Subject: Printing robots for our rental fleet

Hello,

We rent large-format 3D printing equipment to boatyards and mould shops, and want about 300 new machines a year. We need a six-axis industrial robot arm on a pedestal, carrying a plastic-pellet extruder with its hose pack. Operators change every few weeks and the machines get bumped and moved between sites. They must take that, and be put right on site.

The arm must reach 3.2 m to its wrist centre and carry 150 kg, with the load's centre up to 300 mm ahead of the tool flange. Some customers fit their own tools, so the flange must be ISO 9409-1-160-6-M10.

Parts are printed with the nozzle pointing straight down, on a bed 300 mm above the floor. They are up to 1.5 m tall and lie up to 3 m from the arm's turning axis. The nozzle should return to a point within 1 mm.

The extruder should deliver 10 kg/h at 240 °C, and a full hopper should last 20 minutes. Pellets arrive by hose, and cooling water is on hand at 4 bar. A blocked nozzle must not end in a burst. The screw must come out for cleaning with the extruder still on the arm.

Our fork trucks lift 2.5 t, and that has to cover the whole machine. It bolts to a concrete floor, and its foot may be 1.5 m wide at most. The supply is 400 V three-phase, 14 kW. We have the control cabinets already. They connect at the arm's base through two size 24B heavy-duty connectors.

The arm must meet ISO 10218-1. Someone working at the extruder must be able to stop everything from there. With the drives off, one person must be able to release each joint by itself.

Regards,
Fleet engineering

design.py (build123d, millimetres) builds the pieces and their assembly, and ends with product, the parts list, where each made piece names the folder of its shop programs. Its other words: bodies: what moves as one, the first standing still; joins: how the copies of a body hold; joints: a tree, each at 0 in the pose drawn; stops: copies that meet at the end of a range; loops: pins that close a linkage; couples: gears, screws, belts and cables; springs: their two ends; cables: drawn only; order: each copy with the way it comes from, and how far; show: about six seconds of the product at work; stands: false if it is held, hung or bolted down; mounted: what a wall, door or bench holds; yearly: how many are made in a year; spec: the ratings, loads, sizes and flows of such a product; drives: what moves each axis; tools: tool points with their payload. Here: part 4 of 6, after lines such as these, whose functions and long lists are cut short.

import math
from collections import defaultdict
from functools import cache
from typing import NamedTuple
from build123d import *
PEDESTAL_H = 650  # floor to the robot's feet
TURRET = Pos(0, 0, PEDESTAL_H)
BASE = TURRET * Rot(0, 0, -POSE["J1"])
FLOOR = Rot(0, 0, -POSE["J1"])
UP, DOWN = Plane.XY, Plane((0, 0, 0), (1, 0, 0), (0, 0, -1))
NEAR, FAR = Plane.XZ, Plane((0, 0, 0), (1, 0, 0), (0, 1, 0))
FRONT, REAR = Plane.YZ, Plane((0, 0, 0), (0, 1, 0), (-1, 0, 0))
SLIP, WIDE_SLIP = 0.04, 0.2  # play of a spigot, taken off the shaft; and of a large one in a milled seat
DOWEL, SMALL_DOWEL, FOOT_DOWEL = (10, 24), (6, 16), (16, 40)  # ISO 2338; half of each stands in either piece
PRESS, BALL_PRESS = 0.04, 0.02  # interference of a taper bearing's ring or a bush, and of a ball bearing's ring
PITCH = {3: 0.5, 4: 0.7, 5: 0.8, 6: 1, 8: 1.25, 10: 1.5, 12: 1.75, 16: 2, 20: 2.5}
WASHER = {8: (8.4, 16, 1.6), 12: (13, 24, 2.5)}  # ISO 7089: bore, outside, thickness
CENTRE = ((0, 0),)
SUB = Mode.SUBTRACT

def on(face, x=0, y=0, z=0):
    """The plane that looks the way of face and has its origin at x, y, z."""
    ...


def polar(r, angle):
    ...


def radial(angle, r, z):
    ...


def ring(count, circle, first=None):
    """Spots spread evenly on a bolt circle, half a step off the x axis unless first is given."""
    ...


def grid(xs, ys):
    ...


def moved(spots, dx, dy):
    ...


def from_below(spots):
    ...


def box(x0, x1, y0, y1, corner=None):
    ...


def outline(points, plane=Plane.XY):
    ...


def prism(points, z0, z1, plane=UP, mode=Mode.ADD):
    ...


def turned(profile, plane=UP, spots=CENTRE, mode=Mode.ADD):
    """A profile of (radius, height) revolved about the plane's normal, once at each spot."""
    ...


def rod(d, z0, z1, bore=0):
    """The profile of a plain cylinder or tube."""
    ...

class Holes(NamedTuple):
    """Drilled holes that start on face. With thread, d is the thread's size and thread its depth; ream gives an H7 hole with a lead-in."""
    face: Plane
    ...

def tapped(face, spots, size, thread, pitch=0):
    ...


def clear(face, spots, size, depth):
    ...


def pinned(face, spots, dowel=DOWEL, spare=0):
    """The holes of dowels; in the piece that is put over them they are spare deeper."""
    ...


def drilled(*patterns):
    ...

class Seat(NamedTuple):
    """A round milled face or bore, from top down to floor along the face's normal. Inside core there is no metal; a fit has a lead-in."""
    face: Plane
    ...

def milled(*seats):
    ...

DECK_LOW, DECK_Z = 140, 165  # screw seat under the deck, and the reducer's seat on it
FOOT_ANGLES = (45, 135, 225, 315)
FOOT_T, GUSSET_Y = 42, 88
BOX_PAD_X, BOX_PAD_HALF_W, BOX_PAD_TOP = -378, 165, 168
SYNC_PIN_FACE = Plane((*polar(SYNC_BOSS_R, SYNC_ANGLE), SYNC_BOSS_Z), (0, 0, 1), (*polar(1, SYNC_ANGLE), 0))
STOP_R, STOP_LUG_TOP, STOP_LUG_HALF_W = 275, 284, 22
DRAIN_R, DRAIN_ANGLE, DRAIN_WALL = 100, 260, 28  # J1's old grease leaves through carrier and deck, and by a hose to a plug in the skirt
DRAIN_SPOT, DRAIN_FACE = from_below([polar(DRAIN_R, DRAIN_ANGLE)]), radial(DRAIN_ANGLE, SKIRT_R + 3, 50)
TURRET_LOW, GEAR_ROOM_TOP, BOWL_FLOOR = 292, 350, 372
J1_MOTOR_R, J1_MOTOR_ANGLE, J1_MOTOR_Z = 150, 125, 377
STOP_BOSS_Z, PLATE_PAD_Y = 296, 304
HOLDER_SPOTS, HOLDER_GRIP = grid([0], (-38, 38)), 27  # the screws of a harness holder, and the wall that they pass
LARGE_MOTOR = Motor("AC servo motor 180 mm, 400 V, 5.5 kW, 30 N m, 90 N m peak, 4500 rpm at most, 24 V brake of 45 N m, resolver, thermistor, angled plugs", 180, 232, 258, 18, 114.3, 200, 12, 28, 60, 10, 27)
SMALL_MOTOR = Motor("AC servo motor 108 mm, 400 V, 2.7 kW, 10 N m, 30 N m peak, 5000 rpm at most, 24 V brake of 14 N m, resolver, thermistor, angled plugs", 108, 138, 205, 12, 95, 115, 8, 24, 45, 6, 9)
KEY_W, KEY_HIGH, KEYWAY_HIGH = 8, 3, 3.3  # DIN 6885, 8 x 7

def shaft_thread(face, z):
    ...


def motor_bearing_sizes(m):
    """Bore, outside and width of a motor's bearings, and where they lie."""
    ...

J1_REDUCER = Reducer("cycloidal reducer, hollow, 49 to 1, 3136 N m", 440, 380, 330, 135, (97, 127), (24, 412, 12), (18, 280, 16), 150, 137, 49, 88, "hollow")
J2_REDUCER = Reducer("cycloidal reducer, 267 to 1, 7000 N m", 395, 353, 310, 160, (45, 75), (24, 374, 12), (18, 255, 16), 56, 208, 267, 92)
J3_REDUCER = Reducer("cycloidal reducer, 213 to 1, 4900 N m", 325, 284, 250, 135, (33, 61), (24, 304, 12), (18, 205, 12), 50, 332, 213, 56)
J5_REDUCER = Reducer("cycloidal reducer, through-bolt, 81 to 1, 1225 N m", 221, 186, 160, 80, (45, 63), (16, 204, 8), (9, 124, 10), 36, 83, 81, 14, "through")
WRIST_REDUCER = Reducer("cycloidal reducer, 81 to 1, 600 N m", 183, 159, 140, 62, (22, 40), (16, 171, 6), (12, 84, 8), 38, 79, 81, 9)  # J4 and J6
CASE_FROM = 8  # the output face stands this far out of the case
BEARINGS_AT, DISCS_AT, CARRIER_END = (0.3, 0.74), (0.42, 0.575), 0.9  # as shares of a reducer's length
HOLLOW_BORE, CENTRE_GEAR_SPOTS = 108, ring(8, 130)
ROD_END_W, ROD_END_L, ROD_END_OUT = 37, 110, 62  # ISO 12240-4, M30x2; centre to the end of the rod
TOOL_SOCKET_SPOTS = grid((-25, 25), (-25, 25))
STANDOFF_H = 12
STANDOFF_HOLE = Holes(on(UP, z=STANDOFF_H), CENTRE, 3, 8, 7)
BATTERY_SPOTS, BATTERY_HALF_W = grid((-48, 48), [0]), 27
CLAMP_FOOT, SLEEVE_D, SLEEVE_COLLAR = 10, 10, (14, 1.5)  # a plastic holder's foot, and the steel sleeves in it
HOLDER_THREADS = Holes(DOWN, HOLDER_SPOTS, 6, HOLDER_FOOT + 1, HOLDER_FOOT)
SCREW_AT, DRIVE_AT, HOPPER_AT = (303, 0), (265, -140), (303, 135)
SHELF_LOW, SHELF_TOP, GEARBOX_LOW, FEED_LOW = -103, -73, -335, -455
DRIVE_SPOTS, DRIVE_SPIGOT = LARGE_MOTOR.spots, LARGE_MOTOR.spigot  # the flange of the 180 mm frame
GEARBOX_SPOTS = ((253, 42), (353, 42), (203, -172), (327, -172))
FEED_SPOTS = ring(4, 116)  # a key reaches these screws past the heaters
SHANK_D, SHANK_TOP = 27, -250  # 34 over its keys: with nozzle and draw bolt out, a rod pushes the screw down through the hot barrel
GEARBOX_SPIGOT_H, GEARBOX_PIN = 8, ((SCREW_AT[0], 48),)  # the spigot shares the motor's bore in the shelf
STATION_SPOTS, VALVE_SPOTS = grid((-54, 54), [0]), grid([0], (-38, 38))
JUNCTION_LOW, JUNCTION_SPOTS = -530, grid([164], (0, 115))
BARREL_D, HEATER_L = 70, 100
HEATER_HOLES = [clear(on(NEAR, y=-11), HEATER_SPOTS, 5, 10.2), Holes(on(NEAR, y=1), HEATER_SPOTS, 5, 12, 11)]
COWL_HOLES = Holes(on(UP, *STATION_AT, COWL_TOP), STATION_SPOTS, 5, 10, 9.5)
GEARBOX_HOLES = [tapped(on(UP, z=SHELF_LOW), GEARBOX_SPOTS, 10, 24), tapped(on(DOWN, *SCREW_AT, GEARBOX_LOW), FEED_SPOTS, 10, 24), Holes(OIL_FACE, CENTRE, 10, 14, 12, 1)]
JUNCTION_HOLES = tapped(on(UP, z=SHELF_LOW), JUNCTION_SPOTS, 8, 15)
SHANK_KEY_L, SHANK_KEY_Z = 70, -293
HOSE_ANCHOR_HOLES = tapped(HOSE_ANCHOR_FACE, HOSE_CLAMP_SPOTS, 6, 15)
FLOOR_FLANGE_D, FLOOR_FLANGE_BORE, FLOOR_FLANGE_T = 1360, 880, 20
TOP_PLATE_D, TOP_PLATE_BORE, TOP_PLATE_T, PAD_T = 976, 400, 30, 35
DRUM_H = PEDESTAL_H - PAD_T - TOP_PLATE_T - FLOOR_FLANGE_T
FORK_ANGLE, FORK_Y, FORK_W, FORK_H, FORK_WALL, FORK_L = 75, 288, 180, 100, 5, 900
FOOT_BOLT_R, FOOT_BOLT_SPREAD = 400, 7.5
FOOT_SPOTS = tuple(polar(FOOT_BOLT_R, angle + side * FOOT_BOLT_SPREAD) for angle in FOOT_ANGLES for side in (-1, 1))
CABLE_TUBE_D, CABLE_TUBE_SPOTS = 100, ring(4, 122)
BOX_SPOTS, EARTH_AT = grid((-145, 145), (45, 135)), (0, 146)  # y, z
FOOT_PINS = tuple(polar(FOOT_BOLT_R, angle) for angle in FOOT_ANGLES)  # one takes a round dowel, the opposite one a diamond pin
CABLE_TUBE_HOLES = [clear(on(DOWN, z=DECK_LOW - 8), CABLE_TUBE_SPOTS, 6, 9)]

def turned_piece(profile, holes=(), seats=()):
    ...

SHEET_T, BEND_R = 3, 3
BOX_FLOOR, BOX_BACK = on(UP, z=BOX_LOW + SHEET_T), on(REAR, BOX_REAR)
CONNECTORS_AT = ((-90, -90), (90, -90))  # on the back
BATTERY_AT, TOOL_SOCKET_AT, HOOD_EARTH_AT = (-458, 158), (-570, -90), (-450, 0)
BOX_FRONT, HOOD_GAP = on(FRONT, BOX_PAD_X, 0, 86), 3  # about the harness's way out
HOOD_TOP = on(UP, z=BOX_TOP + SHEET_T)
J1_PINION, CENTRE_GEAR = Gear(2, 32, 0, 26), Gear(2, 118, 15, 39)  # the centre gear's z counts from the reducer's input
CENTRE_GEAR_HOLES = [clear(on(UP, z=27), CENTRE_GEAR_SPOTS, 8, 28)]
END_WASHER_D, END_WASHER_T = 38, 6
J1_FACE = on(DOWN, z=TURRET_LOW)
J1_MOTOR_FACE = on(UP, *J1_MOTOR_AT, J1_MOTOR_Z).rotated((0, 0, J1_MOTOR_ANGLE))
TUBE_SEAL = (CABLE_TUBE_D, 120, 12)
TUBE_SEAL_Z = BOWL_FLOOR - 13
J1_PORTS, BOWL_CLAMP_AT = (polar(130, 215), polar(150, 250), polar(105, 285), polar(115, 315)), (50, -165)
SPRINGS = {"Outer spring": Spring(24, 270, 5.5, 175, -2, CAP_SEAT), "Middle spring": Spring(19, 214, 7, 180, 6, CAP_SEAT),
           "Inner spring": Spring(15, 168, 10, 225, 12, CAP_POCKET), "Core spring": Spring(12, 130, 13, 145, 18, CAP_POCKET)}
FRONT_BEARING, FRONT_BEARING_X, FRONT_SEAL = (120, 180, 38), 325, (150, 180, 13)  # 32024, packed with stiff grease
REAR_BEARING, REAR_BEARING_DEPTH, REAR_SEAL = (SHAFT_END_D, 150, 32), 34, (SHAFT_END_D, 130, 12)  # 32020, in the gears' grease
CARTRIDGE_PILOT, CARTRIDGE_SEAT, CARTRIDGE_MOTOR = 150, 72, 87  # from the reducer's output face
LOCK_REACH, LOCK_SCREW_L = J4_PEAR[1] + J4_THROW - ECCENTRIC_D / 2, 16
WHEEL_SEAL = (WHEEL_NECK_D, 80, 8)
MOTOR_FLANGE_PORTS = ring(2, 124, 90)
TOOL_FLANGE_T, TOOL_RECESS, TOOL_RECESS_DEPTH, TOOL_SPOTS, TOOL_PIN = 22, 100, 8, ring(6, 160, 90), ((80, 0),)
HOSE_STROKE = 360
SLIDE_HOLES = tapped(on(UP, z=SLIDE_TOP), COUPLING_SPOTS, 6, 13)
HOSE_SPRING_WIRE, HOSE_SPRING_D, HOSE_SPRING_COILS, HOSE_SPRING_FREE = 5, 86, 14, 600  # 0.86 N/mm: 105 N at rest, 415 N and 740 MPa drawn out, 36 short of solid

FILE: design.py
# ---------------------------------------------------------------- extruder
ADAPTER_L, BACK_PLATE_T = 102, 30
ADAPTER_FLANGE_T = 20
ADAPTER_NECK = (130, ADAPTER_FLANGE_T, ADAPTER_L - ADAPTER_FLANGE_T)  # diameter, from, to: a key reaches the six screws here, so the extruder comes off whole at the ISO flange
BACK_PLATE_PIN_R = 62
ADAPTER_PROFILE = [(38, -6, "C1"), ((TOOL_RECESS - SLIP) / 2, -6, "C1"), ((TOOL_RECESS - SLIP) / 2, 0), (95, 0, "C1"), (95, ADAPTER_L, "C1"), ((TOOL_RECESS - WIDE_SLIP) / 2, ADAPTER_L), ((TOOL_RECESS - WIDE_SLIP) / 2, ADAPTER_L + 6, "C1"),
                   (38, ADAPTER_L + 6, "C1")]
ADAPTER_HOLES = [clear(DOWN, TOOL_SPOTS, 10, ADAPTER_FLANGE_T + 1), Holes(DOWN, TOOL_PIN, 10.1, 14), Holes(on(UP, z=ADAPTER_L), TOOL_SPOTS, 18, ADAPTER_FLANGE_T + 1),
                 Holes(on(UP, z=ADAPTER_L), ring(6, 160, 0), 10, ADAPTER_FLANGE_T + 8, ADAPTER_FLANGE_T + 3), pinned(on(UP, z=ADAPTER_L), ((BACK_PLATE_PIN_R, 0),))]
BACK_PLATE_PLAN = [(-110, SHELF_LOW, "R3"), (110, SHELF_LOW, "R3"), (110, 104, "R60"), (-110, 104, "R60")]
BACK_PLATE_SPOTS = ring(6, 160, 90)
SHELF_EDGE_SPOTS, SHELF_EDGE_PINS = (grid(ys, [(SHELF_LOW + SHELF_TOP) / 2]) for ys in ((-95, -66, 66, 95), (-44, 44)))
GUSSET_MIDDLE, GUSSET_T = 22, 20  # between motor and hopper; it takes the pitching moment, 160 above the shelf's screws
GUSSET_BACK_SPOTS, GUSSET_FOOT_SPOTS = grid([GUSSET_MIDDLE], (60, 86)), grid((155, 205, 255), [GUSSET_MIDDLE])
BACK_PLATE_SEATS = [Seat(on(UP, z=BACK_PLATE_T), TOOL_RECESS, 0, -BACK_PLATE_T - 0.5, fit=True), Seat(on(UP, z=BACK_PLATE_T - 11), 18, 11, 0, spots=BACK_PLATE_SPOTS),
                    Seat(on(DOWN, z=11), 18, 11, 0, spots=from_below(GUSSET_BACK_SPOTS))]
BACK_PLATE_HOLES = [clear(on(UP, z=BACK_PLATE_T - 11), BACK_PLATE_SPOTS, 10, BACK_PLATE_T - 10), clear(on(UP, z=BACK_PLATE_T), SHELF_EDGE_SPOTS, 10, BACK_PLATE_T + 1),
                    clear(on(DOWN, z=11), from_below(GUSSET_BACK_SPOTS), 10, BACK_PLATE_T - 10), pinned(on(UP, z=BACK_PLATE_T), SHELF_EDGE_PINS), pinned(DOWN, ((0, BACK_PLATE_PIN_R),), spare=2)]
SHELF_X = ADAPTER_L + BACK_PLATE_T
SHELF_PLAN = [(SHELF_X, -200, "R20"), (190, -260, "R40"), (340, -260, "R40"), (392, -190, "R40"), (412, 40, "R60"), (380, 210, "R40"), (240, 210, "R40"), (SHELF_X, 156, "R10")]
SHELF_FACE, FUNNEL_SPOTS, VALVE_AT, CHUTE_D = on(UP, z=SHELF_TOP), ring(4, 80), (374, -14), 40
SHELF_T = SHELF_TOP - SHELF_LOW
SHELF_SEATS = [Seat(SHELF_FACE, DRIVE_SPIGOT, 0, -SHELF_T - 0.5, spots=(DRIVE_AT,), fit=True), Seat(SHELF_FACE, CHUTE_D + 1, 0, -SHELF_T - 0.5, spots=(HOPPER_AT,)), Seat(SHELF_FACE, 24, 0, -SHELF_T - 0.5, spots=(SCREW_AT,)),
               Seat(SHELF_FACE.offset(-11), 18, 11, 0, spots=GEARBOX_SPOTS), Seat(on(DOWN, z=SHELF_LOW + 11), 18, 11, 0, spots=from_below(GUSSET_FOOT_SPOTS))]
SHELF_HOLES = [clear(SHELF_FACE.offset(-11), GEARBOX_SPOTS, 10, SHELF_T - 10), Holes(SHELF_FACE, moved(DRIVE_SPOTS, *DRIVE_AT), 12, SHELF_T + 1, 24), clear(SHELF_FACE, moved(FUNNEL_SPOTS, *HOPPER_AT) + JUNCTION_SPOTS, 8, SHELF_T + 1),
               tapped(SHELF_FACE, moved(VALVE_SPOTS, *VALVE_AT), 5, 13), tapped(on(REAR, SHELF_X), from_below(SHELF_EDGE_SPOTS), 10, 23), pinned(on(REAR, SHELF_X), from_below(SHELF_EDGE_PINS), spare=2),
               clear(SHELF_SEATS[4].face, SHELF_SEATS[4].spots, 10, SHELF_T - 10), pinned(on(DOWN, z=SHELF_LOW), from_below(GEARBOX_PIN), spare=2)]
GUSSET_PLAN = [(SHELF_X, SHELF_TOP, None), (280, SHELF_TOP, None), (280, SHELF_TOP + 28, "R10"), (SHELF_X + 30, 100, "R10"), (SHELF_X, 100, None)]  # the tool's x and z
GUSSET_HOLES = [*(tapped(on(REAR, SHELF_X, z, GUSSET_T / 2), CENTRE, 10, 23) for _, z in GUSSET_BACK_SPOTS), *(tapped(on(NEAR, x, SHELF_TOP, GUSSET_T / 2), CENTRE, 10, 23) for x, _ in GUSSET_FOOT_SPOTS)]


@cache
def make_tool_adapter():
    with BuildPart() as adapter:
        turned(ADAPTER_PROFILE)
        turned(rod(200, *ADAPTER_NECK[1:], ADAPTER_NECK[0]), mode=SUB)
        drilled(*ADAPTER_HOLES)
    return adapter.part


def plate_piece(plan, z0, z1, seats, holes):
    with BuildPart() as plate:
        prism(plan, z0, z1)
        milled(*seats)
        drilled(*holes)
    return plate.part


@cache
def make_back_plate():
    return plate_piece(BACK_PLATE_PLAN, 0, BACK_PLATE_T, BACK_PLATE_SEATS, BACK_PLATE_HOLES)


@cache
def make_shelf():
    return plate_piece(SHELF_PLAN, SHELF_LOW, SHELF_TOP, SHELF_SEATS, SHELF_HOLES)


@cache
def make_gusset():
    return plate_piece(GUSSET_PLAN, 0, GUSSET_T, (), GUSSET_HOLES)


# The feed block, barrel, screw and nozzle have the screw's axis as their z.
SCREW_D, BARREL_BORE, FEED_BORE = 34.8, 35, 35.5
BARREL_LOW, NOZZLE_TIP = -963, -1054
INLET_Z, INLET_ANGLE, INLET_OUT, CHUTE_SOCKET, CHUTE_WALL, CHUTE_BEND = -432, 40, 102, 14, 2, 70  # pellets slide from 25 degrees
INLET_WAY = Vector(0, *polar(1, INLET_ANGLE))
INLET_FACE = Plane(Vector(0, 0, INLET_Z) + INLET_WAY * INLET_OUT, (1, 0, 0), INLET_WAY)
FEED_HALF_W, FEED_NEAR, FEED_FAR = 55, -68, 95
FEED_SIDE = [(FEED_NEAR, FEED_LOW), (FEED_FAR, FEED_LOW), (FEED_FAR, INLET_Z + (INLET_OUT - FEED_FAR * INLET_WAY.Y) / INLET_WAY.Z),
             ((INLET_OUT - (GEARBOX_LOW - INLET_Z) * INLET_WAY.Z) / INLET_WAY.Y, GEARBOX_LOW), (FEED_NEAR, GEARBOX_LOW)]  # y, z
WATER_AT = (-57, -415)  # y, z
WATER_FACES = [on(FRONT, FEED_HALF_W, *WATER_AT), on(REAR, -FEED_HALF_W, *WATER_AT)]
FEED_TOP = [Seat(on(UP, z=GEARBOX_LOW), 60, 0, -5, fit=True)]
FEED_INLET = [Seat(INLET_FACE, CHUTE_D + 0.2, 0, -CHUTE_SOCKET)]
# The second stop button hangs from the cooled block on an arm, on the side away from the burst plug
STOP_ARM_T, STOP_ARM_FOOT, STOP_ARM_OUT, STOP_ARM_SCREWS_Z = 20, -82, -140, (-394, -354)
LOW_STOP_FACE = Plane((0, STOP_ARM_OUT, NOZZLE_TIP + 212), UP.z_dir, NEAR.z_dir)  # the button sits 12 below the station's middle
STOP_ARM_PLAN = [(FEED_NEAR, -342), (FEED_NEAR, -448), (-120, -500, "R10"), (-120, -910), (STOP_ARM_OUT, -910), (STOP_ARM_OUT, -494, "R10"), (STOP_ARM_FOOT, -436, "R10"), (STOP_ARM_FOOT, -342)]  # y, z
STOP_ARM_HOLES = [clear(on(REAR, STOP_ARM_FOOT, 0, STOP_ARM_T / 2), grid(STOP_ARM_SCREWS_Z, [0]), 6, FEED_NEAR - STOP_ARM_FOOT + 1),
                  tapped(on(REAR, STOP_ARM_OUT, LOW_STOP_FACE.origin.Z, STOP_ARM_T / 2), STATION_SPOTS, 5, 10)]
# The screw runs in a hardened liner, which is pressed into the block and centres the barrel; a screw's tip keeps its window on the inlet
LINER_D, LINER_STOP_Z, LINER_TOP, LINER_LOW = 45, -362, GEARBOX_LOW - 5, FEED_LOW - 36
LINER_PROFILE = [(FEED_BORE / 2, LINER_LOW, "C1"), ((LINER_D - SLIP) / 2, LINER_LOW, "C1"), ((LINER_D - SLIP) / 2, FEED_LOW + 2), ((LINER_D + PRESS) / 2, FEED_LOW + 2),
                 ((LINER_D + PRESS) / 2, LINER_TOP, "C1"), (FEED_BORE / 2, LINER_TOP, "C1")]
LINER_WINDOW_FACE, LINER_WINDOW, LINER_WINDOW_DEPTH = on(FAR, 0, LINER_D / 2, INLET_Z + 17), box(-15, 15, -24, 24, "R8"), 15
LINER_HOLES = [Holes(on(FRONT, LINER_D / 2, 0, LINER_STOP_Z), CENTRE, 8.5, 8)]
LINER_SEAT = Seat(on(UP, z=LINER_TOP), LINER_D, 0, FEED_LOW - LINER_TOP - 1.5, fit=True)
FEED_HOLES = [Holes(INLET_FACE.offset(-CHUTE_SOCKET), CENTRE, 34, INLET_OUT - CHUTE_SOCKET - 4),
              clear(on(UP, z=GEARBOX_LOW), FEED_SPOTS, 10, GEARBOX_LOW - FEED_LOW + 1), tapped(on(FRONT, FEED_HALF_W, 0, LINER_STOP_Z), CENTRE, 8, 36),
              *(Holes(face, CENTRE, 10, FEED_HALF_W + 1, 12, 1) for face in WATER_FACES), tapped(on(NEAR, y=FEED_NEAR), grid([0], STOP_ARM_SCREWS_Z), 6, 12)]


@cache
def make_feed_block():
    with BuildPart() as block:
        prism(FEED_SIDE, -FEED_HALF_W, FEED_HALF_W, FRONT)
        milled(*FEED_TOP, LINER_SEAT, *FEED_INLET)
        drilled(*FEED_HOLES)
    return block.part


@cache
def make_stop_arm():
    return plate_piece(STOP_ARM_PLAN, 0, STOP_ARM_T, (), STOP_ARM_HOLES)


@cache
def make_feed_liner():
    with BuildPart() as liner:
        turned(LINER_PROFILE)
        prism(LINER_WINDOW, -LINER_WINDOW_DEPTH, 1, LINER_WINDOW_FACE, SUB)
        drilled(*LINER_HOLES)
    return liner.part


CHUTE_TOP, CHUTE_CORNER_Z = SHELF_TOP + 20, INLET_Z + HOPPER_AT[1] * math.tan(math.radians(INLET_ANGLE))
CHUTE_TANGENT = CHUTE_BEND * math.tan(math.radians(45 - INLET_ANGLE / 2))


@cache
def make_chute():
    corner = Vector(0, HOPPER_AT[1], CHUTE_CORNER_Z)
    with BuildPart() as chute:
        with BuildLine() as line:
            FilletPolyline((0, HOPPER_AT[1], CHUTE_TOP), corner, INLET_FACE.origin - INLET_WAY * CHUTE_SOCKET, radius=CHUTE_BEND)
        with BuildSketch(on(UP, 0, HOPPER_AT[1], CHUTE_TOP)):
            Circle(CHUTE_D / 2)
            Circle(CHUTE_D / 2 - CHUTE_WALL, mode=SUB)
        sweep(path=line.line)
    return chute.part


HEATERS_Z = (-590, -720, -850, -980)
SENSOR_FACES = [on(REAR, -BARREL_D / 2, 0, z - 13) for z in HEATERS_Z]
NOZZLE_THREAD, NOZZLE_PITCH, NOZZLE_SHANK, BARREL_FLANGE_D, BARREL_FLANGE_T, BORE_TOP = 48, 2, 48, 136, 20, LINER_LOW - 0.2
BARREL_PROFILE = [(0, BARREL_LOW), (BARREL_D / 2, BARREL_LOW, "C1"), (BARREL_D / 2, FEED_LOW - BARREL_FLANGE_T, "R1.5"), (BARREL_FLANGE_D / 2, FEED_LOW - BARREL_FLANGE_T, "C1"), (BARREL_FLANGE_D / 2, FEED_LOW, "C0.5"),
                  (LINER_D / 2, FEED_LOW, "C1"), (LINER_D / 2, BORE_TOP), (0, BORE_TOP)]
BARREL_HOLES = [Holes(on(UP, z=BORE_TOP), CENTRE, BARREL_BORE, BORE_TOP - BARREL_LOW + 1, ream=True), tapped(on(DOWN, z=BARREL_LOW), CENTRE, NOZZLE_THREAD, NOZZLE_SHANK + 3, NOZZLE_PITCH),
                clear(on(UP, z=FEED_LOW), FEED_SPOTS, 10, BARREL_FLANGE_T + 0.1), *(tapped(face, CENTRE, 8, 9) for face in SENSOR_FACES[:3])]
# The nozzle's cone seals on the floor of the barrel's socket, while its shoulder stands 0.5 off.
NOZZLE_NOSE_R, NOZZLE_LAND_R, NOZZLE_SHOULDER, NOZZLE_NECK = 22.5, 18.5, BARREL_LOW - 0.5, -1003
NOZZLE_CONE = [(r, BARREL_LOW + BARREL_HOLES[1].depth + 0.6 * (BARREL_HOLES[1].drill / 2 - r)) for r in (NOZZLE_NOSE_R, NOZZLE_LAND_R)]
NOZZLE_TOP = NOZZLE_CONE[-1][1]
NOZZLE_PROFILE = [(0, NOZZLE_TIP), (13, NOZZLE_TIP), (27, NOZZLE_TIP + 10), (27, NOZZLE_NECK), (BARREL_D / 2, NOZZLE_NECK, "C1"), (BARREL_D / 2, NOZZLE_SHOULDER, "C1"), (NOZZLE_THREAD / 2, NOZZLE_SHOULDER),
                  (NOZZLE_THREAD / 2, BARREL_LOW + NOZZLE_SHANK - 1.5), (NOZZLE_NOSE_R, BARREL_LOW + NOZZLE_SHANK), *NOZZLE_CONE, (0, NOZZLE_TOP)]
NOZZLE_RELIEF = (NOZZLE_THREAD - 3, NOZZLE_SHOULDER, NOZZLE_SHOULDER + 4)  # diameter, from, to
NOZZLE_FLATS, NOZZLE_FLATS_L = 46, 30  # for a spanner
# A burst plug lets the melt out if the nozzle is blocked. Its port is the M14x1.5 one of melt pressure sensors: the plug seals on a 45 degree seat ahead of its thread, and its disc lies flush with the melt's bore
BURST_FACE, MELT_BORE = on(FAR, 0, BARREL_D / 2, NOZZLE_NECK + 11), 16
BURST_THREAD, BURST_TIP, BURST_REACH = Holes(BURST_FACE, CENTRE, 14, 19.5, 17, 1.5), 8, (BARREL_D - MELT_BORE) / 2
BURST_SCREWED = 14.5


def burst_cone(*radii):
    """Points on the seat's cone."""
    return [(r, r - BURST_THREAD.drill / 2 - BURST_THREAD.depth) for r in radii]


BURST_PILOT = Holes(BURST_FACE.offset(-BURST_THREAD.depth), CENTRE, BURST_TIP, BURST_REACH - BURST_THREAD.depth + 2)
NOZZLE_HOLES = [*(Holes(on(UP, z=NOZZLE_TOP), CENTRE, d, deep) for d, deep in ((FEED_BORE, 10), (MELT_BORE, 120))), Holes(on(DOWN, z=NOZZLE_TIP), CENTRE, 8, 36), tapped(SENSOR_FACES[3], CENTRE, 8, 9), BURST_THREAD]


@cache
def make_barrel():
    return turned_piece(BARREL_PROFILE, BARREL_HOLES)


@cache
def make_nozzle():
    with BuildPart() as nozzle:
        turned(NOZZLE_PROFILE)
        turned(rod(NOZZLE_THREAD + 1, *NOZZLE_RELIEF[1:], NOZZLE_RELIEF[0]), mode=SUB)
        for side in (FRONT, REAR):
            prism(box(-30, 30, -30, 30), 0, 10, on(side, z=NOZZLE_TIP + NOZZLE_FLATS_L - 30).offset(NOZZLE_FLATS / 2), SUB)
        drilled(*NOZZLE_HOLES, BURST_PILOT)
        turned([*burst_cone(0, BURST_THREAD.drill / 2), (0, -BURST_THREAD.depth)], BURST_FACE, mode=SUB)
    return nozzle.part


@cache
def make_burst_plug():
    """It is hollow up to the disc at its tip. Its head stands clear of nozzle and heater, so that only the cone bears."""
    tip, thread = BURST_TIP / 2 - 0.1, BURST_THREAD.d / 2
    with BuildPart() as plug:
        turned([(0, -BURST_REACH), (tip, -BURST_REACH), *burst_cone(tip, 6), (6, -BURST_SCREWED - 1), (thread, -BURST_SCREWED), (thread, 0), (6, 1), (6, 16), (0, 16)])
        with BuildSketch(UP.offset(16)):
            RegularPolygon(8.5, 6, major_radius=False)
        extrude(amount=12)
        turned(rod(5, 0.5 - BURST_REACH, 28), mode=SUB)
    return plug.part

# A three-zone screw with one unbroken flight: the channel is 5.4 deep for 5.7 turns, rises evenly over 6 turns, and is 1.9 deep for the last 3: 2.8 to 1
# At the peak of 600 N m its neck, which is hardened and rounded, bears 220 MPa, its shank 185 and its two keys 160.
SCREW_TIP, FLIGHT_FROM, FLIGHT_TO, FLIGHT_PITCH, FLIGHT_LAND, FEED_ROOT, METER_ROOT = -908, -385, -900, 35, 5, 24, 31
METER_FROM = FLIGHT_TO + 3 * FLIGHT_PITCH
TAPER_FROM = METER_FROM + 6 * FLIGHT_PITCH
NECK_END, NECK_RADIUS, SCREW_SHOULDER = FLIGHT_FROM + 35, 3, GEARBOX_LOW - 0.5  # the channel ends in the neck
SCREW_SHANK = [(SCREW_D / 2, SCREW_SHOULDER, "C0.5"), (SHANK_D / 2 - 0.01, SCREW_SHOULDER), (SHANK_D / 2 - 0.01, SHANK_TOP, "C1"), (0, SHANK_TOP)]
SCREW_NOSE = [(0, SCREW_TIP), (METER_ROOT / 2, SCREW_TIP, "C4")]
SCREW_PROFILE = [*SCREW_NOSE, (METER_ROOT / 2, METER_FROM), (FEED_ROOT / 2, TAPER_FROM), (FEED_ROOT / 2, NECK_END, f"R{NECK_RADIUS}"), (SCREW_D / 2, NECK_END), *SCREW_SHANK]
SCREW_HOLES = [tapped(on(UP, z=SHANK_TOP), CENTRE, 10, 18)]


@cache
def make_extruder_screw():
    low, channel = FLIGHT_TO - FLIGHT_PITCH, FLIGHT_PITCH - FLIGHT_LAND
    with BuildPart() as one_turn:
        with BuildLine() as lead:
            Helix(FLIGHT_PITCH, FLIGHT_PITCH, SCREW_D / 2, center=(0, 0, low))
        sweep(outline(box(FEED_ROOT / 2 - 1, SCREW_D / 2 + 1, low, low + channel), Plane.XZ), lead.line, is_frenet=True)
    with BuildPart() as flight:
        turned(rod(SCREW_D, FLIGHT_TO, FLIGHT_FROM, FEED_ROOT - 1))
        for k in range(math.ceil((FLIGHT_FROM - low) / FLIGHT_PITCH)):
            add(Pos(0, 0, k * FLIGHT_PITCH) * one_turn.part, mode=SUB)
    with BuildPart() as screw:
        turned(SCREW_PROFILE)
        add(flight.part)
        for side in (FRONT, REAR):
            prism(box(-KEY_W / 2, KEY_W / 2, -SHANK_KEY_L / 2, SHANK_KEY_L / 2, "R3.99"), SHANK_D / 2 - 4, SHANK_D, on(side, z=SHANK_KEY_Z), SUB)
        drilled(*SCREW_HOLES)
    return screw.part


# The hopper's pieces count z from the shelf.
HOPPER_D, HOPPER_WALL, SHELL_FROM, SHELL_TO, HOPPER_TOP, HOPPER_LAP = 160, 3, 128, 570, 665, 22
HOPPER_SPIGOT = HOPPER_D / 2 - HOPPER_WALL - 0.25
FUNNEL_PROFILE = [(CHUTE_D / 2 + 0.1, 0, "C1"), (58, 0, "C1"), (58, 24), (HOPPER_D / 2, 92), (HOPPER_D / 2, SHELL_FROM), (HOPPER_SPIGOT, SHELL_FROM), (HOPPER_SPIGOT, SHELL_FROM + HOPPER_LAP, "C1"), (68, SHELL_FROM + HOPPER_LAP, "C1"),
                  (68, 105), (18, 24), (18, CHUTE_TOP - SHELF_TOP), (CHUTE_D / 2 + 0.1, CHUTE_TOP - SHELF_TOP)]
HOPPER_LID_PROFILE = [(68, SHELL_TO - HOPPER_LAP), (HOPPER_SPIGOT, SHELL_TO - HOPPER_LAP, "C1"), (HOPPER_SPIGOT, SHELL_TO), (HOPPER_D / 2, SHELL_TO), (HOPPER_D / 2, HOPPER_TOP, "R16"), (0, HOPPER_TOP), (0, HOPPER_TOP - 16),
                      (68, HOPPER_TOP - 16, "R6")]


def shell_faces(r, z):
    return [radial(angle, r, z) for angle in (30, 150, 270)]


SHELL_SCREWS_Z = (SHELL_FROM + HOPPER_LAP / 2, SHELL_TO - HOPPER_LAP / 2)
LEVEL_FACE, AIR_FACE, PELLET_FACE = radial(90, HOPPER_D / 2, 110), radial(-15, HOPPER_D / 2, 110), radial(78, HOPPER_D / 2, 612)
VENT_FACE = on(UP, -25, -16, HOPPER_TOP)
FUNNEL_HOLES = [tapped(DOWN, FUNNEL_SPOTS, 8, 17), Holes(LEVEL_FACE, CENTRE, 18, 18, 15, 1), Holes(AIR_FACE, CENTRE, 10, 18, 15, 1), *(Holes(face, CENTRE, 5, 13, 11) for face in shell_faces(HOPPER_SPIGOT, SHELL_SCREWS_Z[0]))]
HOPPER_LID_HOLES = [Holes(VENT_FACE, CENTRE, 30, 24, 19, 1.5), Holes(PELLET_FACE, CENTRE, 30, 22, 17, 1.5), *(Holes(face, CENTRE, 5, 13, 11) for face in shell_faces(HOPPER_SPIGOT, SHELL_SCREWS_Z[1]))]
SHELL_HOLES = [clear(face, CENTRE, 5, HOPPER_WALL + 1) for z in SHELL_SCREWS_Z for face in shell_faces(HOPPER_D / 2, z)]


@cache
def make_hopper_funnel():
    return turned_piece(FUNNEL_PROFILE, FUNNEL_HOLES)


@cache
def make_hopper_shell():
    return turned_piece(rod(HOPPER_D, SHELL_FROM, SHELL_TO, HOPPER_D - 2 * HOPPER_WALL), SHELL_HOLES)


@cache
def make_hopper_lid():
    return turned_piece(HOPPER_LID_PROFILE, HOPPER_LID_HOLES)


# ---------------------------------------------------------------- parts list
WHITE, GREY, DARK, BLACK = "white paint", "grey paint", "dark grey paint", "black paint"
MILD, SHEET, C45, ALLOY, GEAR_STEEL = "mild steel S235", "steel DC01", "steel C45", "alloy steel 42CrMo4", "case-hardening steel 16MnCr5"
IRON, CAST_ALU, ALU = "ductile iron", "aluminium A356", "aluminium 6061-T6"
MADE = {
    (MILD, WHITE): ["Floor flange", "Fork sleeve", "Drum", "Top plate", "Foot pad", "Stop block"],
    (IRON, WHITE): ["Base", "Turret", "Spring cylinder", "Cylinder cap", "Lower arm", "Arm housing", "Arm tube", "Arm extension"],
    (CAST_ALU, WHITE): ["Rear cover", "Wrist housing", "Gear cover", "Cable cover", "Tilt housing"],
    (SHEET, GREY): ["Box tray", "Box hood"],
    (SHEET, WHITE): ["Tilt cover", "Bush retainer"],
    (SHEET, BLACK): ["Tube hatch"],
    (MILD, BLACK): ["Rear post", "Front post", "Hose rail"],
    (GEAR_STEEL, "steel"): ["J1 pinion", "Centre gear", "J4 wheel", "J4 pinion", "J5 pinion", "J5 idler", "J5 wheel"],
    (C45, "steel"): ["Cable tube", "End washer", "Spring plate", "Bearing spacer", "Idler pin", "Trunnion"],
    (C45, "blackened steel"): ["Tool flange"],
    (ALLOY, "chrome"): ["Balancer rod"],
    (ALLOY, "steel"): ["Pivot pin", "Ear pin", "Arm shaft", "Extruder screw", "Feed liner"],
    (ALLOY, "blackened steel"): ["Stop pin", "Barrel", "Nozzle"],
    ("spring steel", "steel"): list(SPRINGS),
    (ALU, "aluminium"): ["Motor flange", "J5 motor flange", "Tool adapter", "Back plate", "Shelf", "Gusset", "Stop arm"],
    (ALU, "#26262a paint"): ["Feed block"],
    (ALU, WHITE): ["Hopper funnel", "Hopper shell", "Hopper lid"],
    ("stainless steel 304", "stainless steel"): ["Chute"],
    ("FR4", "green"): ["Measurement board", "Brake board"],
    (ALU, GREY): ["Button guard"],
    (MILD, "steel"): ["Eccentric ring"],
}
PIECES = {name: {"folder": name.lower().replace(" ", "_"), "material": material, "finish": finish} for (material, finish), names in MADE.items() for name in names}


def xyz(point):
    return [round(v, 4) for v in Vector(point)]


def female(*patterns):
    return [{"male": False, "d": h.d, "pitch": h.pitch or PITCH[h.d], "from": xyz(h.face.from_local_coords(spot)), "to": xyz(h.face.from_local_coords((*spot, -h.thread)))} for h in patterns for spot in h.spots]


def male(d, pitch, reach, face=UP):
    return [{"male": True, "d": d, "pitch": pitch, "from": xyz(face.origin), "to": xyz(face.offset(-reach).origin)}]


def buy(name, what, material, finish, grams, threads=None):
    PIECES[name] = {"bought": what, "material": material, "finish": finish, "grams": round(grams, 1), **({"threads": threads} if threads else {})}


PIECES["Barrel"]["threads"] = female(BARREL_HOLES[1])
PIECES["Nozzle"]["threads"] = male(NOZZLE_THREAD, NOZZLE_PITCH, NOZZLE_SHANK, on(DOWN, z=BARREL_LOW))
MOTORS = {"Large motor": LARGE_MOTOR, "Small motor": SMALL_MOTOR}
REDUCERS = {"J1 reducer": J1_REDUCER, "J2 reducer": J2_REDUCER, "J3 reducer": J3_REDUCER, "J5 reducer": J5_REDUCER, "Wrist reducer": WRIST_REDUCER}
for unit, m in MOTORS.items():
    for part, material, finish, share in (("case", "aluminium", GREY, 0.3), ("stator", "steel", "copper", 0.33), ("rotor", "steel", "steel", 0.2), ("bearing", "steel", "steel", 0.02), ("brake", "steel", "blackened steel", 0.12),
                                          ("resolver", "steel", "brass", 0.01), ("plug", "zinc", "nickel", 0.005)):
        buy(f"{unit} {part}", m.name, material, finish, 1000 * m.kg * share, female(shaft_thread(DOWN, -m.reach)) if part == "rotor" else None)
for unit, r in REDUCERS.items():
    tapped_in = {"carrier": [] if r.kind == "through" else [r.face_holes], "input": r.input_holes}
    for part, share in (("case", 0.22), ("carrier", 0.5), ("disc", 0.07), ("crank", 0.015), ("bearing", 0.027), ("seal", 0.001), ("input", 0.04)):
        material, finish = ("rubber NBR", "black rubber") if part == "seal" else ("steel", WHITE if part == "case" else "steel")
        buy(f"{unit} {part}", r.name, material, finish, 1000 * r.kg * share, female(*tapped_in.get(part, [])))
for name, what, grams in (("Front bearing", "taper roller bearing 32024 X", 3250), ("Rear bearing", "taper roller bearing 32020 X", 1900), ("Support bearing", "ball bearing 61916-2RS", 400), ("Idler bearing", "ball bearing 6205", 130)):
    for race, share in (("inner", 0.78), ("outer", 0.22)):
        buy(f"{name} {race} ring", what, "steel", "steel", grams * share)
for name, size in (("Tube seal", TUBE_SEAL), ("Front seal", FRONT_SEAL), ("Rear seal", REAR_SEAL), ("Wheel seal", WHEEL_SEAL)):
    buy(name, "radial shaft seal DIN 3760 A {}x{}x{} NBR".format(*size), "rubber NBR", "black rubber", size[1] / 2)
buy("Pivot bush", "flanged composite bush 40x44x20", "steel", "bronze", 55)
buy("Rod bush", "composite bush 45x50x40", "steel", "bronze", 110)
buy("Rod end", "rod end ISO 12240-4, 30, M30x2", "steel", "zinc steel", 1100, male(30, 2, ROD_END_L - 44, on(FRONT, -44)))
buy("Cylinder plug", "sealing plug 72 with breather hole", "rubber NBR", "black rubber", 35)
buy("Circlip", "bore circlip DIN 472 52 x 2, groove 55 x 2.15", "spring steel", "blackened steel", 8)
buy("Grease plug", "screw plug DIN 908 M10x1", "steel", "zinc steel", 7, male(10, 1, 8))
buy("Damper", "stop buffer 52x80x29 with steel back", "rubber NBR", "black rubber", 190)
buy("Main connector", "heavy-duty connector, size 24B, bulkhead housing with modular inserts, 690 V 40 A", "aluminium", DARK, 380)
buy("Tool socket", "circular connector, size 36, flange socket with cap, 250 V 16 A", "aluminium", BLACK, 320)
buy("Standoff", "hexagon standoff M3x12, male and female", "brass", "brass", 3, male(3, 0.5, 6) + female(STANDOFF_HOLE))
buy("Battery pack", "lithium thionyl chloride battery pack 10.8 V 8.5 Ah with fuse, not rechargeable", "PP", "blue plastic", 190)
buy("Cable entry", "split cable entry frame 146x74 with grommets and strain relief", "PA6", "black plastic", 130)
buy("Edge seal", "self-adhesive EPDM foam strip 8x4.2", "foam", "black rubber", 4)
buy("Release sign", "self-adhesive engraved sign 164x32x1: PROP ARM AND TOOL BEFORE YOU RELEASE A JOINT. THEY MAY FALL", "aluminium", "#f0c020 paint", 14)
buy("Earth lug", "crimp ring terminal M6, 4 to 6 mm2", "copper", "tin", 3)
buy("Hose clamp", "hose holder NW 70", "PA6", "black plastic", 250)
buy("Hose anchor", "gripping hose holder NW 70", "PA6", "black plastic", 255)
buy("Clamp sleeve", "flanged compression limiter for M6, 10x10", "steel", "zinc steel", 5)
buy("Hose coupling", "multi-coupling NW 70 for pellets, water, air, power and signals", "aluminium", BLACK, 1500)
buy("Edge guard", "self-adhesive edge guard 10x16 for 3 mm sheet", "PVC", "black plastic", 45)
RETRACTOR_NAME = f"hose pack retractor NW 70, stroke {HOSE_STROKE}, with compression spring {HOSE_SPRING_WIRE}x{HOSE_SPRING_D}x{HOSE_SPRING_FREE}"
buy("Retractor guide", RETRACTOR_NAME, "steel", "blackened steel", 1900)
buy("Retractor slide", RETRACTOR_NAME, "aluminium", BLACK, 400, female(SLIDE_HOLES))
buy("Retractor spring", RETRACTOR_NAME, "spring steel", "zinc steel", 630)
buy("Harness clamp", "harness holder NW 46 with split rubber insert", "PA6", "black plastic", 60)
buy("Inner clamp", "harness holder NW 46 with split rubber insert and M6 bushes", "PA6", "black plastic", 75, female(HOLDER_THREADS))
buy("Cable liner", "snap-in cable bushing 42x48x65", "acetal (POM)", "black plastic", 42)
buy("Grommet", "split cable grommet 40x20 for two cables", "rubber NBR", "black rubber", 25)
buy("Shim pack", "shim rings DIN 988 100x120, from 0.1, 0.15, 0.2, 0.3, 0.5 and 1 thick", "steel", "steel", 28)
DRIVE_NAME = "induction motor, 180 mm flange, 400 V 3 kW 1440 rpm with forced fan 230 V 60 W and thermistor"
for name, material, finish, grams in (("Drive case", "aluminium", "aluminium", 7500), ("Drive stator", "steel", "copper", 11500), ("Drive rotor", "steel", "steel", 8000), ("Fan cowl", "steel", WHITE, 2400),
                                      ("Cooling fan", "PA6", "black plastic", 900), ("Fan box", "aluminium", "#3c4a5c paint", 700)):
    buy(name, DRIVE_NAME, material, finish, grams, female(COWL_HOLES) if name == "Fan cowl" else None)
for name, finish, grams in (("Stop station", "#30242a plastic", 240), ("Stop button", "#b0284a plastic", 40)):
    buy(name, "emergency stop station, two opening contacts, 24 V", "PC", finish, grams)
for name, material, finish, grams in (("Gearbox case", "aluminium", "#202428 paint", 12000), ("Gearbox input", "steel", "steel", 4000), ("Gearbox output", "steel", "steel", 7000)):
    buy(name, "parallel shaft extruder gearbox with thrust bearing, 20 to 1, 400 N m, 800 N m peak", material, finish, grams, female(*GEARBOX_HOLES) if name == "Gearbox case" else None)
buy("Shank key", "parallel key DIN 6885 A 8x7x70", "steel", "steel", 30)
buy("Band heater", "ceramic band heater 70x100, 230 V 1000 W with thermal cut-out", "stainless steel", "#2a2628 paint", 900, female(HEATER_HOLES[1]))
FITTINGS = {"Calibration pin": (12, 10, 38, 14), "Thermocouple": (8, 7, 14, 34), "Level sensor": (18, 12, 26, 48), "Release button": (12, 20, 16, 7)}  # thread, reach, body, height
PORTED_FITTINGS = {"Water fitting": (10, 8, 18, 26, 6), "Air fitting": (10, 8, 15, 22, 2), "Drain fitting": (10, 8, 20, 26, 7)}  # and bore
buy("Calibration pin", "calibration pin M12 with cap", "steel", "black plastic", 60, male(12, 1.75, 10))
buy("Thermocouple", "screw-in thermocouple, type J, M8", "stainless steel", "stainless steel", 30, male(8, 1.25, 7))
buy("Burst plug", "extruder burst plug M14x1.5 with 45 degree seat and flush disc, 350 bar", "stainless steel", "stainless steel", 55, male(BURST_THREAD.d, BURST_THREAD.pitch, BURST_SCREWED))
buy("Level sensor", "capacitive level sensor M18x1, 24 V", "PBT-GF30", "black plastic", 60, male(18, 1, 12))
buy("Release button", "push button M12x1, momentary, 24 V 2 A", "brass", "black plastic", 12, male(12, 1, 20))
buy("Water fitting", "push-in fitting M10x1 for 10 mm hose", "brass", "nickel", 25, male(10, 1, 8))
buy("Drain fitting", "hose fitting M10x1 for 12 mm oil hose", "brass", "nickel", 30, male(10, 1, 8))
buy("Air fitting", "push-in fitting M10x1 with 2 mm orifice, for 8 mm hose", "brass", "nickel", 20, male(10, 1, 8))
buy("Hose tail", "hose tail M30x1.5 with 90 degree swept bend and lock nut, for 28 mm hose", "aluminium", "aluminium", 200, male(30, 1.5, 14))
buy("Vent filter", "vent filter M30x1.5", "PA6", "black plastic", 240, male(30, 1.5, 14))
buy("Air valve", "2/2 solenoid valve with regulator, normally shut, for compressed air, 24 V 5 W", "aluminium", BLACK, 900)
buy("Junction box", "terminal box 430x185x64, IP65, with terminals, glands, earth stud and breather drain", "aluminium", "#4a4c4e paint", 3200, female(JUNCTION_HOLES, HOSE_ANCHOR_HOLES))
DOWELS = {DOWEL: "Dowel", SMALL_DOWEL: "Small dowel", FOOT_DOWEL: "Foot dowel"}
PIECES.update({name: {"bought": "ISO2338 {}x{}".format(*size)} for size, name in DOWELS.items()})
buy("Diamond pin", "flattened locating pin, hardened, shank 16 p6 x 20, head 15.94 x 20", "steel", "steel", 50)
CLOCKING_PINS = {DOWEL: "Clocking pin", SMALL_DOWEL: "Small clocking pin"}
buy("Clocking pin", "diamond locating pin, hardened, shank 10 p6 x 12, head 9.9 x 12", "steel", "steel", 11)
buy("Small clocking pin", "diamond locating pin, hardened, shank 6 p6 x 8, head 5.94 x 8", "steel", "steel", 3)
PIECES["Set screw"] = {"bought": f"ISO4026 M6x{LOCK_SCREW_L}"}
PIECES["Foot washer"] = {"bought": "ISO7089 M20"}
buy("Idler washer", "large washer ISO 7093 M10", "steel", "zinc steel", 12)

# ---------------------------------------------------------------- assembly
# Cap screws are class 12.9. They, the rod end and the grease plugs go in with locking and sealing compound; fixed faces round grease rooms get liquid gasket.
# The softest piece of a joint sets its torque. Only where head and thread both bear on iron or steel are they tightened to 75% of their proof load.
# Threads in aluminium, and heads on 6061: M5 to 5, M6 to 10, M8 to 24, M10 to 50 and M12 to 80 N m, which is under 60% of what the threads bear.
# Washers on cast aluminium (rear cover, large motors): M8 to 24 and M12 to 80 N m, 135 MPa under the washer. Bare heads on cast aluminium: M6 to 8 and M8 to 16 N m, 190 MPa.
# The steel sleeves of plastic holders, clinch nuts and bushes: M6 to 6, M5 to 4 and M4 to 2 N m. Dampers: 10 N m. Heads on plastic cases and on boards: 0.3 N m, held by the compound.
PLACES, BODIES, JOINS, DRIVEN_BY, AXES = defaultdict(list), defaultdict(list), [], {}, {}
ALONG_X, FLIP = Rot(0, 90, 0), Rot(180, 0, 0)
BACK = (0, 0, -1)


def at(frame, face, z=0):
    return frame * face.offset(z).location


def up(frame, z):
    return frame * Pos(0, 0, z)


def heading(frame, way=(0, 0, 1)):
    return ((frame * Pos(way)).position - frame.position).normalized()


def place(name, body, frame, spots=CENTRE):
    """Stands a copy of a piece at each spot of a frame, and gives the copies' names."""
    copies = [f"{name}-{len(PLACES[name]) + k + 1}" for k in range(len(spots))]
    PLACES[name] += [frame * Pos(*spot) for spot in spots]
    BODIES[body] += copies
    return copies


def step(copies, frame=None, travel=0, way=(0, 0, 1)):
    return {"put": copies, **({"from": [round(v, 6) for v in heading(frame, way)], "travel": travel} if travel else {})}


def fit(name, body, frame, travel=0, way=(0, 0, 1), spots=CENTRE, join=None):
    """The step that brings a piece in from way, as the piece sees it; join is (copy, kind)."""
    copies = place(name, body, frame, spots)
    JOINS.extend([copy, *join] for copy in copies if join)
    return step(copies, frame, travel, way)


def screws(size, length, body, frame, spots=CENTRE):
    name = f"Screw M{size}x{length}"
    PIECES[name] = {"bought": f"ISO4762 M{size}x{length}"}
    return fit(name, body, frame, length + 2, spots=spots)


def washers(size, body, frame, spots):
    name = f"Washer M{size}"
    PIECES[name] = {"bought": f"ISO7089 M{size}"}
    return fit(name, body, frame, 10, spots=spots)


def washered_screws(size, length, body, frame, spots):
    return [washers(size, body, frame, spots), screws(size, length, body, up(frame, WASHER[size][2]), spots)]


def sleeved_screws(length, body, frame, spots):
    """The screws of a plastic holder that stands on the frame. They clamp its steel sleeves, whose collars hold the foot down."""
    return [fit("Clamp sleeve", body, up(frame, CLAMP_FOOT), CLAMP_FOOT + 2, spots=spots), screws(6, length, body, up(frame, CLAMP_FOOT + SLEEVE_COLLAR[1]), spots)]


def clinched(size, sheet, body, frame, spots=CENTRE):
    """Nuts that are pressed into a sheet's back; the frame lies on the face that the screws come from."""
    name = f"Clinch nut M{size}"
    PIECES[name] = {"bought": f"CLINCH M{size}"}
    return fit(name, body, up(frame, -SHEET_T) * FLIP, 3, spots=[(x, -y) for x, y in spots], join=(sheet, "press"))


def dowels(body, seat, frame, spots, size=DOWEL):
    """Dowels that are pressed into the copy seat; the frame lies on its face."""
    return fit(DOWELS[size], body, up(frame, -size[1] / 2), size[1], spots=spots, join=(seat, "press"))


def clocking_pins(body, seat, frame, spots, centre=(0, 0), size=DOWEL):
    """Diamond pins that are pressed into the copy seat, each with its lands square to the line from centre."""
    places = [frame * Pos(x, y, -size[1] / 2) * Rot(0, 0, math.degrees(math.atan2(y - centre[1], x - centre[0]))) for x, y in spots]
    return step([copy for where in places for copy in fit(CLOCKING_PINS[size], body, where, join=(seat, "press"))["put"]], frame, size[1])


def swung_in(fitted, lift, out):
    """The copies of a step one by one, where there is no room straight above: each comes in toward the frame's axis, then down."""
    name, way = fitted["put"][0].rsplit("-", 1)[0], Vector(fitted["from"])
    places = [PLACES[name][int(copy.rsplit("-", 1)[1]) - 1].position for copy in fitted["put"]]
    middle = sum(places, Vector()) / len(places)
    return [{"put": [copy], "path": [xyz(way * lift), xyz((spot - middle).normalized() * out)]} for copy, spot in zip(fitted["put"], places)]


def round_corner(fitted, frame, *moves):
    """The same step by several straight moves, which are given in a frame, from the place outward."""
    return {"put": fitted["put"], "path": [xyz((frame * Pos(move)).position - frame.position) for move in moves]}


def plugs(body, frame, spots=CENTRE):
    return fit("Grease plug", body, frame, 12, spots=spots)


def inner_clamp(body, frame, pad, *moves):
    """A harness holder inside a link, and its screws, which come through the pad at x, y, z; the cables run along the frame's z."""
    foot = at(frame, Plane(pad, UP.z_dir, FAR.z_dir), HOLDER_GRIP)
    return [round_corner(fit("Inner clamp", body, foot, 1), frame, *moves), screws(6, 35, body, up(foot, -HOLDER_GRIP) * FLIP, HOLDER_SPOTS)]


def group(name, steps, frame, travel, way=(0, 0, 1)):
    """Steps that are done aside, and the one that brings their work in."""
    return [{"group": name, "steps": steps}, step([f"@{name}"], frame, travel, way)]


def meshed(gear, frame, mate, mate_frame):
    """The frame, turned about its z until the gear's teeth lie in its mate's spaces."""
    def bearing_of(here, there):
        toward = (here.inverse() * there).position
        return math.degrees(math.atan2(toward.Y, toward.X))

    teeth = bearing_of(mate_frame, frame) * mate.count / 360 * round(heading(frame).dot(heading(mate_frame)))
    return frame * Rot(0, 0, (bearing_of(frame, mate_frame) + (teeth - 0.5) * 360 / gear.count) % (360 / gear.count))


PLUG_TURN = {"J1": 180, "J2": 180, "J3": 0, "J4": 225, "J5": 180, "J6": 0}


def plug_frames(joint, m, frame):
    return [frame * Pos(*spot, m.length) * Rot(0, 0, PLUG_TURN[joint]) for spot in m.sockets]


def servo(joint, unit, body, frame, rotor_frame=None):
    """The copies that make one motor."""
    copies = [place(f"{unit} {part}", body, frame)[0] for part in ("case", "stator", "brake", "resolver")]
    copies += [place(f"{unit} plug", body, plug)[0] for plug in plug_frames(joint, MOTORS[unit], frame)]
    copies += place(f"{unit} bearing", body, frame, [(0, 0, z) for z in motor_bearing_sizes(MOTORS[unit])[3]]) + place(f"{unit} rotor", f"{joint} rotor", rotor_frame or frame)
    DRIVEN_BY[joint], AXES[f"{joint} rotor"] = [copies[0], copies[-1]], (body, frame)
    return copies


def motor_screws(m, body, frame):
    flange = up(frame, m.flange)
    return washered_screws(m.screw, 35, body, flange, m.spots) if m == LARGE_MOTOR else [screws(m.screw, 25, body, flange, m.spots)]


def cycloid(unit, case, carrier, shaft):
    """The copies that make one reducer; case, carrier and input shaft are each (body, frame)."""
    r = REDUCERS[unit]
    return (place(f"{unit} case", *case) + place(f"{unit} bearing", *case, [(0, 0, share * r.length) for share in BEARINGS_AT]) + place(f"{unit} seal", *case, [(0, 0, CASE_FROM)]) + place(f"{unit} carrier", *carrier)
            + place(f"{unit} disc", *carrier, [(0, 0, share * r.length) for share in DISCS_AT]) + place(f"{unit} crank", *carrier, ring(3, 2 * r.crank_r, 0)) + place(f"{unit} input", *shaft))


def case_screws(r, body, frame):
    return screws(r.case_ring[2], 50, body, up(frame, r.flange[0]) * FLIP, r.case_spots)


def keyed_gear(name, body, frame):
    """A gear on a keyed shaft end, with its washer and screw; the frame lies on the gear's outer face and looks along the shaft."""
    return [fit(name, body, frame, 70, BACK), fit("End washer", body, frame * FLIP, 10), screws(8, 20, body, up(frame * FLIP, END_WASHER_T))]


def pinion_frame(m, rotor_frame):
    return up(rotor_frame, -m.reach - 1)


def cartridge(joint, body, frame, output, output_frame):
    """The motor, flange and reducer that J4 and J6 share."""
    motor = up(frame, CARTRIDGE_MOTOR)
    return [fit("Motor flange", body, frame), plugs(body, motor, MOTOR_FLANGE_PORTS), step(servo(joint, "Small motor", body, motor), frame, 70), *motor_screws(SMALL_MOTOR, body, motor),
            step(cycloid("Wrist reducer", (body, frame), (output, output_frame), (f"{joint} rotor", frame)), frame, 70, BACK)]


def cartridge_screws(length, body, frame):
    return screws(6, length, body, up(frame, WRIST_REDUCER.flange[0]) * FLIP, WRIST_REDUCER.case_spots)


def bearing(name, frame, inner, outer, travel):
    """inner and outer are (body, the copy that the ring is pressed to, if any)."""
    copies = []
    for race, (body, seat) in (("inner", inner), ("outer", outer)):
        copies += fit(f"{name} {race} ring", body, frame, join=seat and (seat, "press"))["put"]
    return step(copies, frame, travel)


PAD_FRAMES = [up(FLOOR * Rot(0, 0, angle), PEDESTAL_H - PAD_T) for angle in FOOT_ANGLES]
PEDESTAL_STEPS = [
    fit("Floor flange", "base", FLOOR),
    fit("Fork sleeve", "base", up(FLOOR * Rot(0, 0, FORK_ANGLE), FLOOR_FLANGE_T), 50, spots=grid([0], (-FORK_Y, FORK_Y)), join=("Floor flange-1", "weld")),
    fit("Drum", "base", up(FLOOR, FLOOR_FLANGE_T), 50, join=("Floor flange-1", "weld")),
    fit("Top plate", "base", up(FLOOR, FLOOR_FLANGE_T + DRUM_H), 50, join=("Drum-1", "weld")),
    *(fit("Foot pad", "base", frame, 50, join=("Top plate-1", "weld")) for frame in PAD_FRAMES),
    dowels("base", "Foot pad-1", BASE, FOOT_PINS[:1], FOOT_DOWEL),
    fit("Diamond pin", "base", PAD_FRAMES[2] * Pos(FOOT_BOLT_R, 0, PAD_T - FOOT_DOWEL[1] / 2), FOOT_DOWEL[1], join=("Foot pad-3", "press"))]

J1_CASE, J1_MOTOR = up(TURRET, DECK_Z), at(TURRET, J1_MOTOR_FACE)
J1_INPUT = J1_CASE * Rot(0, 0, J1_MOTOR_ANGLE)
CENTRE_GEAR_FRAME = up(J1_INPUT, J1_REDUCER.input_end)
J1_ROTOR = meshed(J1_PINION, J1_MOTOR, CENTRE_GEAR, CENTRE_GEAR_FRAME)
DRAIN_FRAMES = [at(BASE, on(DOWN, z=DECK_LOW)) * Pos(*DRAIN_SPOT[0]), at(BASE, DRAIN_FACE, -DRAIN_WALL) * FLIP]
SWING_STEPS = [
    *group("swing", [
        fit("Turret", "turret", TURRET),
        clocking_pins("turret", "Turret-1", at(TURRET, J1_FACE), J1_REDUCER.case_pins),
        fit("Stop pin", "turret", TURRET * Pos(STOP_R, 0, STOP_BOSS_Z), 50, BACK, join=("Turret-1", "press")),
        fit("Tube seal", "turret", up(TURRET, TUBE_SEAL_Z + TUBE_SEAL[2]) * FLIP, 30, BACK, join=("Turret-1", "press")),
        *group("J1 gear", [
            step(cycloid("J1 reducer", ("turret", J1_CASE), ("base", up(BASE, DECK_Z)), ("J1 input", J1_INPUT))),
            fit("Centre gear", "J1 input", CENTRE_GEAR_FRAME, 30),
            screws(8, 40, "J1 input", at(CENTRE_GEAR_FRAME, CENTRE_GEAR_HOLES[0].face), CENTRE_GEAR_SPOTS)], TURRET, 140, BACK),
        case_screws(J1_REDUCER, "turret", J1_CASE),
        *group("foot", [fit("Base", "base", BASE), clocking_pins("base", "Base-1", up(BASE, DECK_Z), J1_REDUCER.face_pins)], BASE, 160, BACK),
        screws(16, 45, "base", at(BASE, on(DOWN, z=DECK_LOW)), J1_REDUCER.face_spots),
        *(fit("Drain fitting", "base", frame, 12) for frame in DRAIN_FRAMES),
        plugs("base", at(BASE, DRAIN_FACE)),
        fit("Cable tube", "base", BASE, 400, BACK),
        screws(6, 20, "base", at(BASE, CABLE_TUBE_HOLES[0].face), CABLE_TUBE_SPOTS)], BASE, 100),
    *swung_in(fit("Foot washer", "base", up(BASE, FOOT_T), 10, spots=FOOT_SPOTS), 10, 200),
    *swung_in(screws(20, 110, "base", up(BASE, FOOT_T + 3), FOOT_SPOTS), 115, 200),
    fit("Calibration pin", "base", at(BASE, SYNC_PIN_FACE), 15),
    *group("J1 drive", [step(servo("J1", "Large motor", "turret", J1_MOTOR, J1_ROTOR)), *keyed_gear("J1 pinion", "J1 rotor", pinion_frame(LARGE_MOTOR, J1_ROTOR))], TURRET, 400),
    *motor_screws(LARGE_MOTOR, "turret", J1_MOTOR),
    plugs("turret", up(TURRET, BOWL_FLOOR), J1_PORTS),
    fit("Harness clamp", "turret", TURRET * Pos(*BOWL_CLAMP_AT, BOWL_FLOOR), 100),
    *sleeved_screws(20, "turret", TURRET * Pos(*BOWL_CLAMP_AT, BOWL_FLOOR), HOLDER_SPOTS)]

BOARD_LEVEL = at(BASE, BOX_FLOOR, STANDOFF_H)
CONNECTOR_FRAMES = [at(BASE, BOX_BACK) * Pos(*spot) for spot in CONNECTORS_AT]
TRAY_INSIDE, HOOD_FRAME = on(REAR, BOX_PAD_X - SHEET_T), at(BASE, HOOD_TOP)
ENTRY_FRAME, EARTH_FRAME, HOOD_EARTH = at(BASE, BOX_FRONT, -SHEET_T) * FLIP, at(BASE, TRAY_INSIDE) * Pos(EARTH_AT[0], -EARTH_AT[1]), up(HOOD_FRAME, -SHEET_T) * Pos(*HOOD_EARTH_AT) * FLIP
BATTERY_SCREWS, SOCKET_SCREWS = moved(BATTERY_SPOTS, *BATTERY_AT), moved(TOOL_SOCKET_SPOTS, *TOOL_SOCKET_AT)
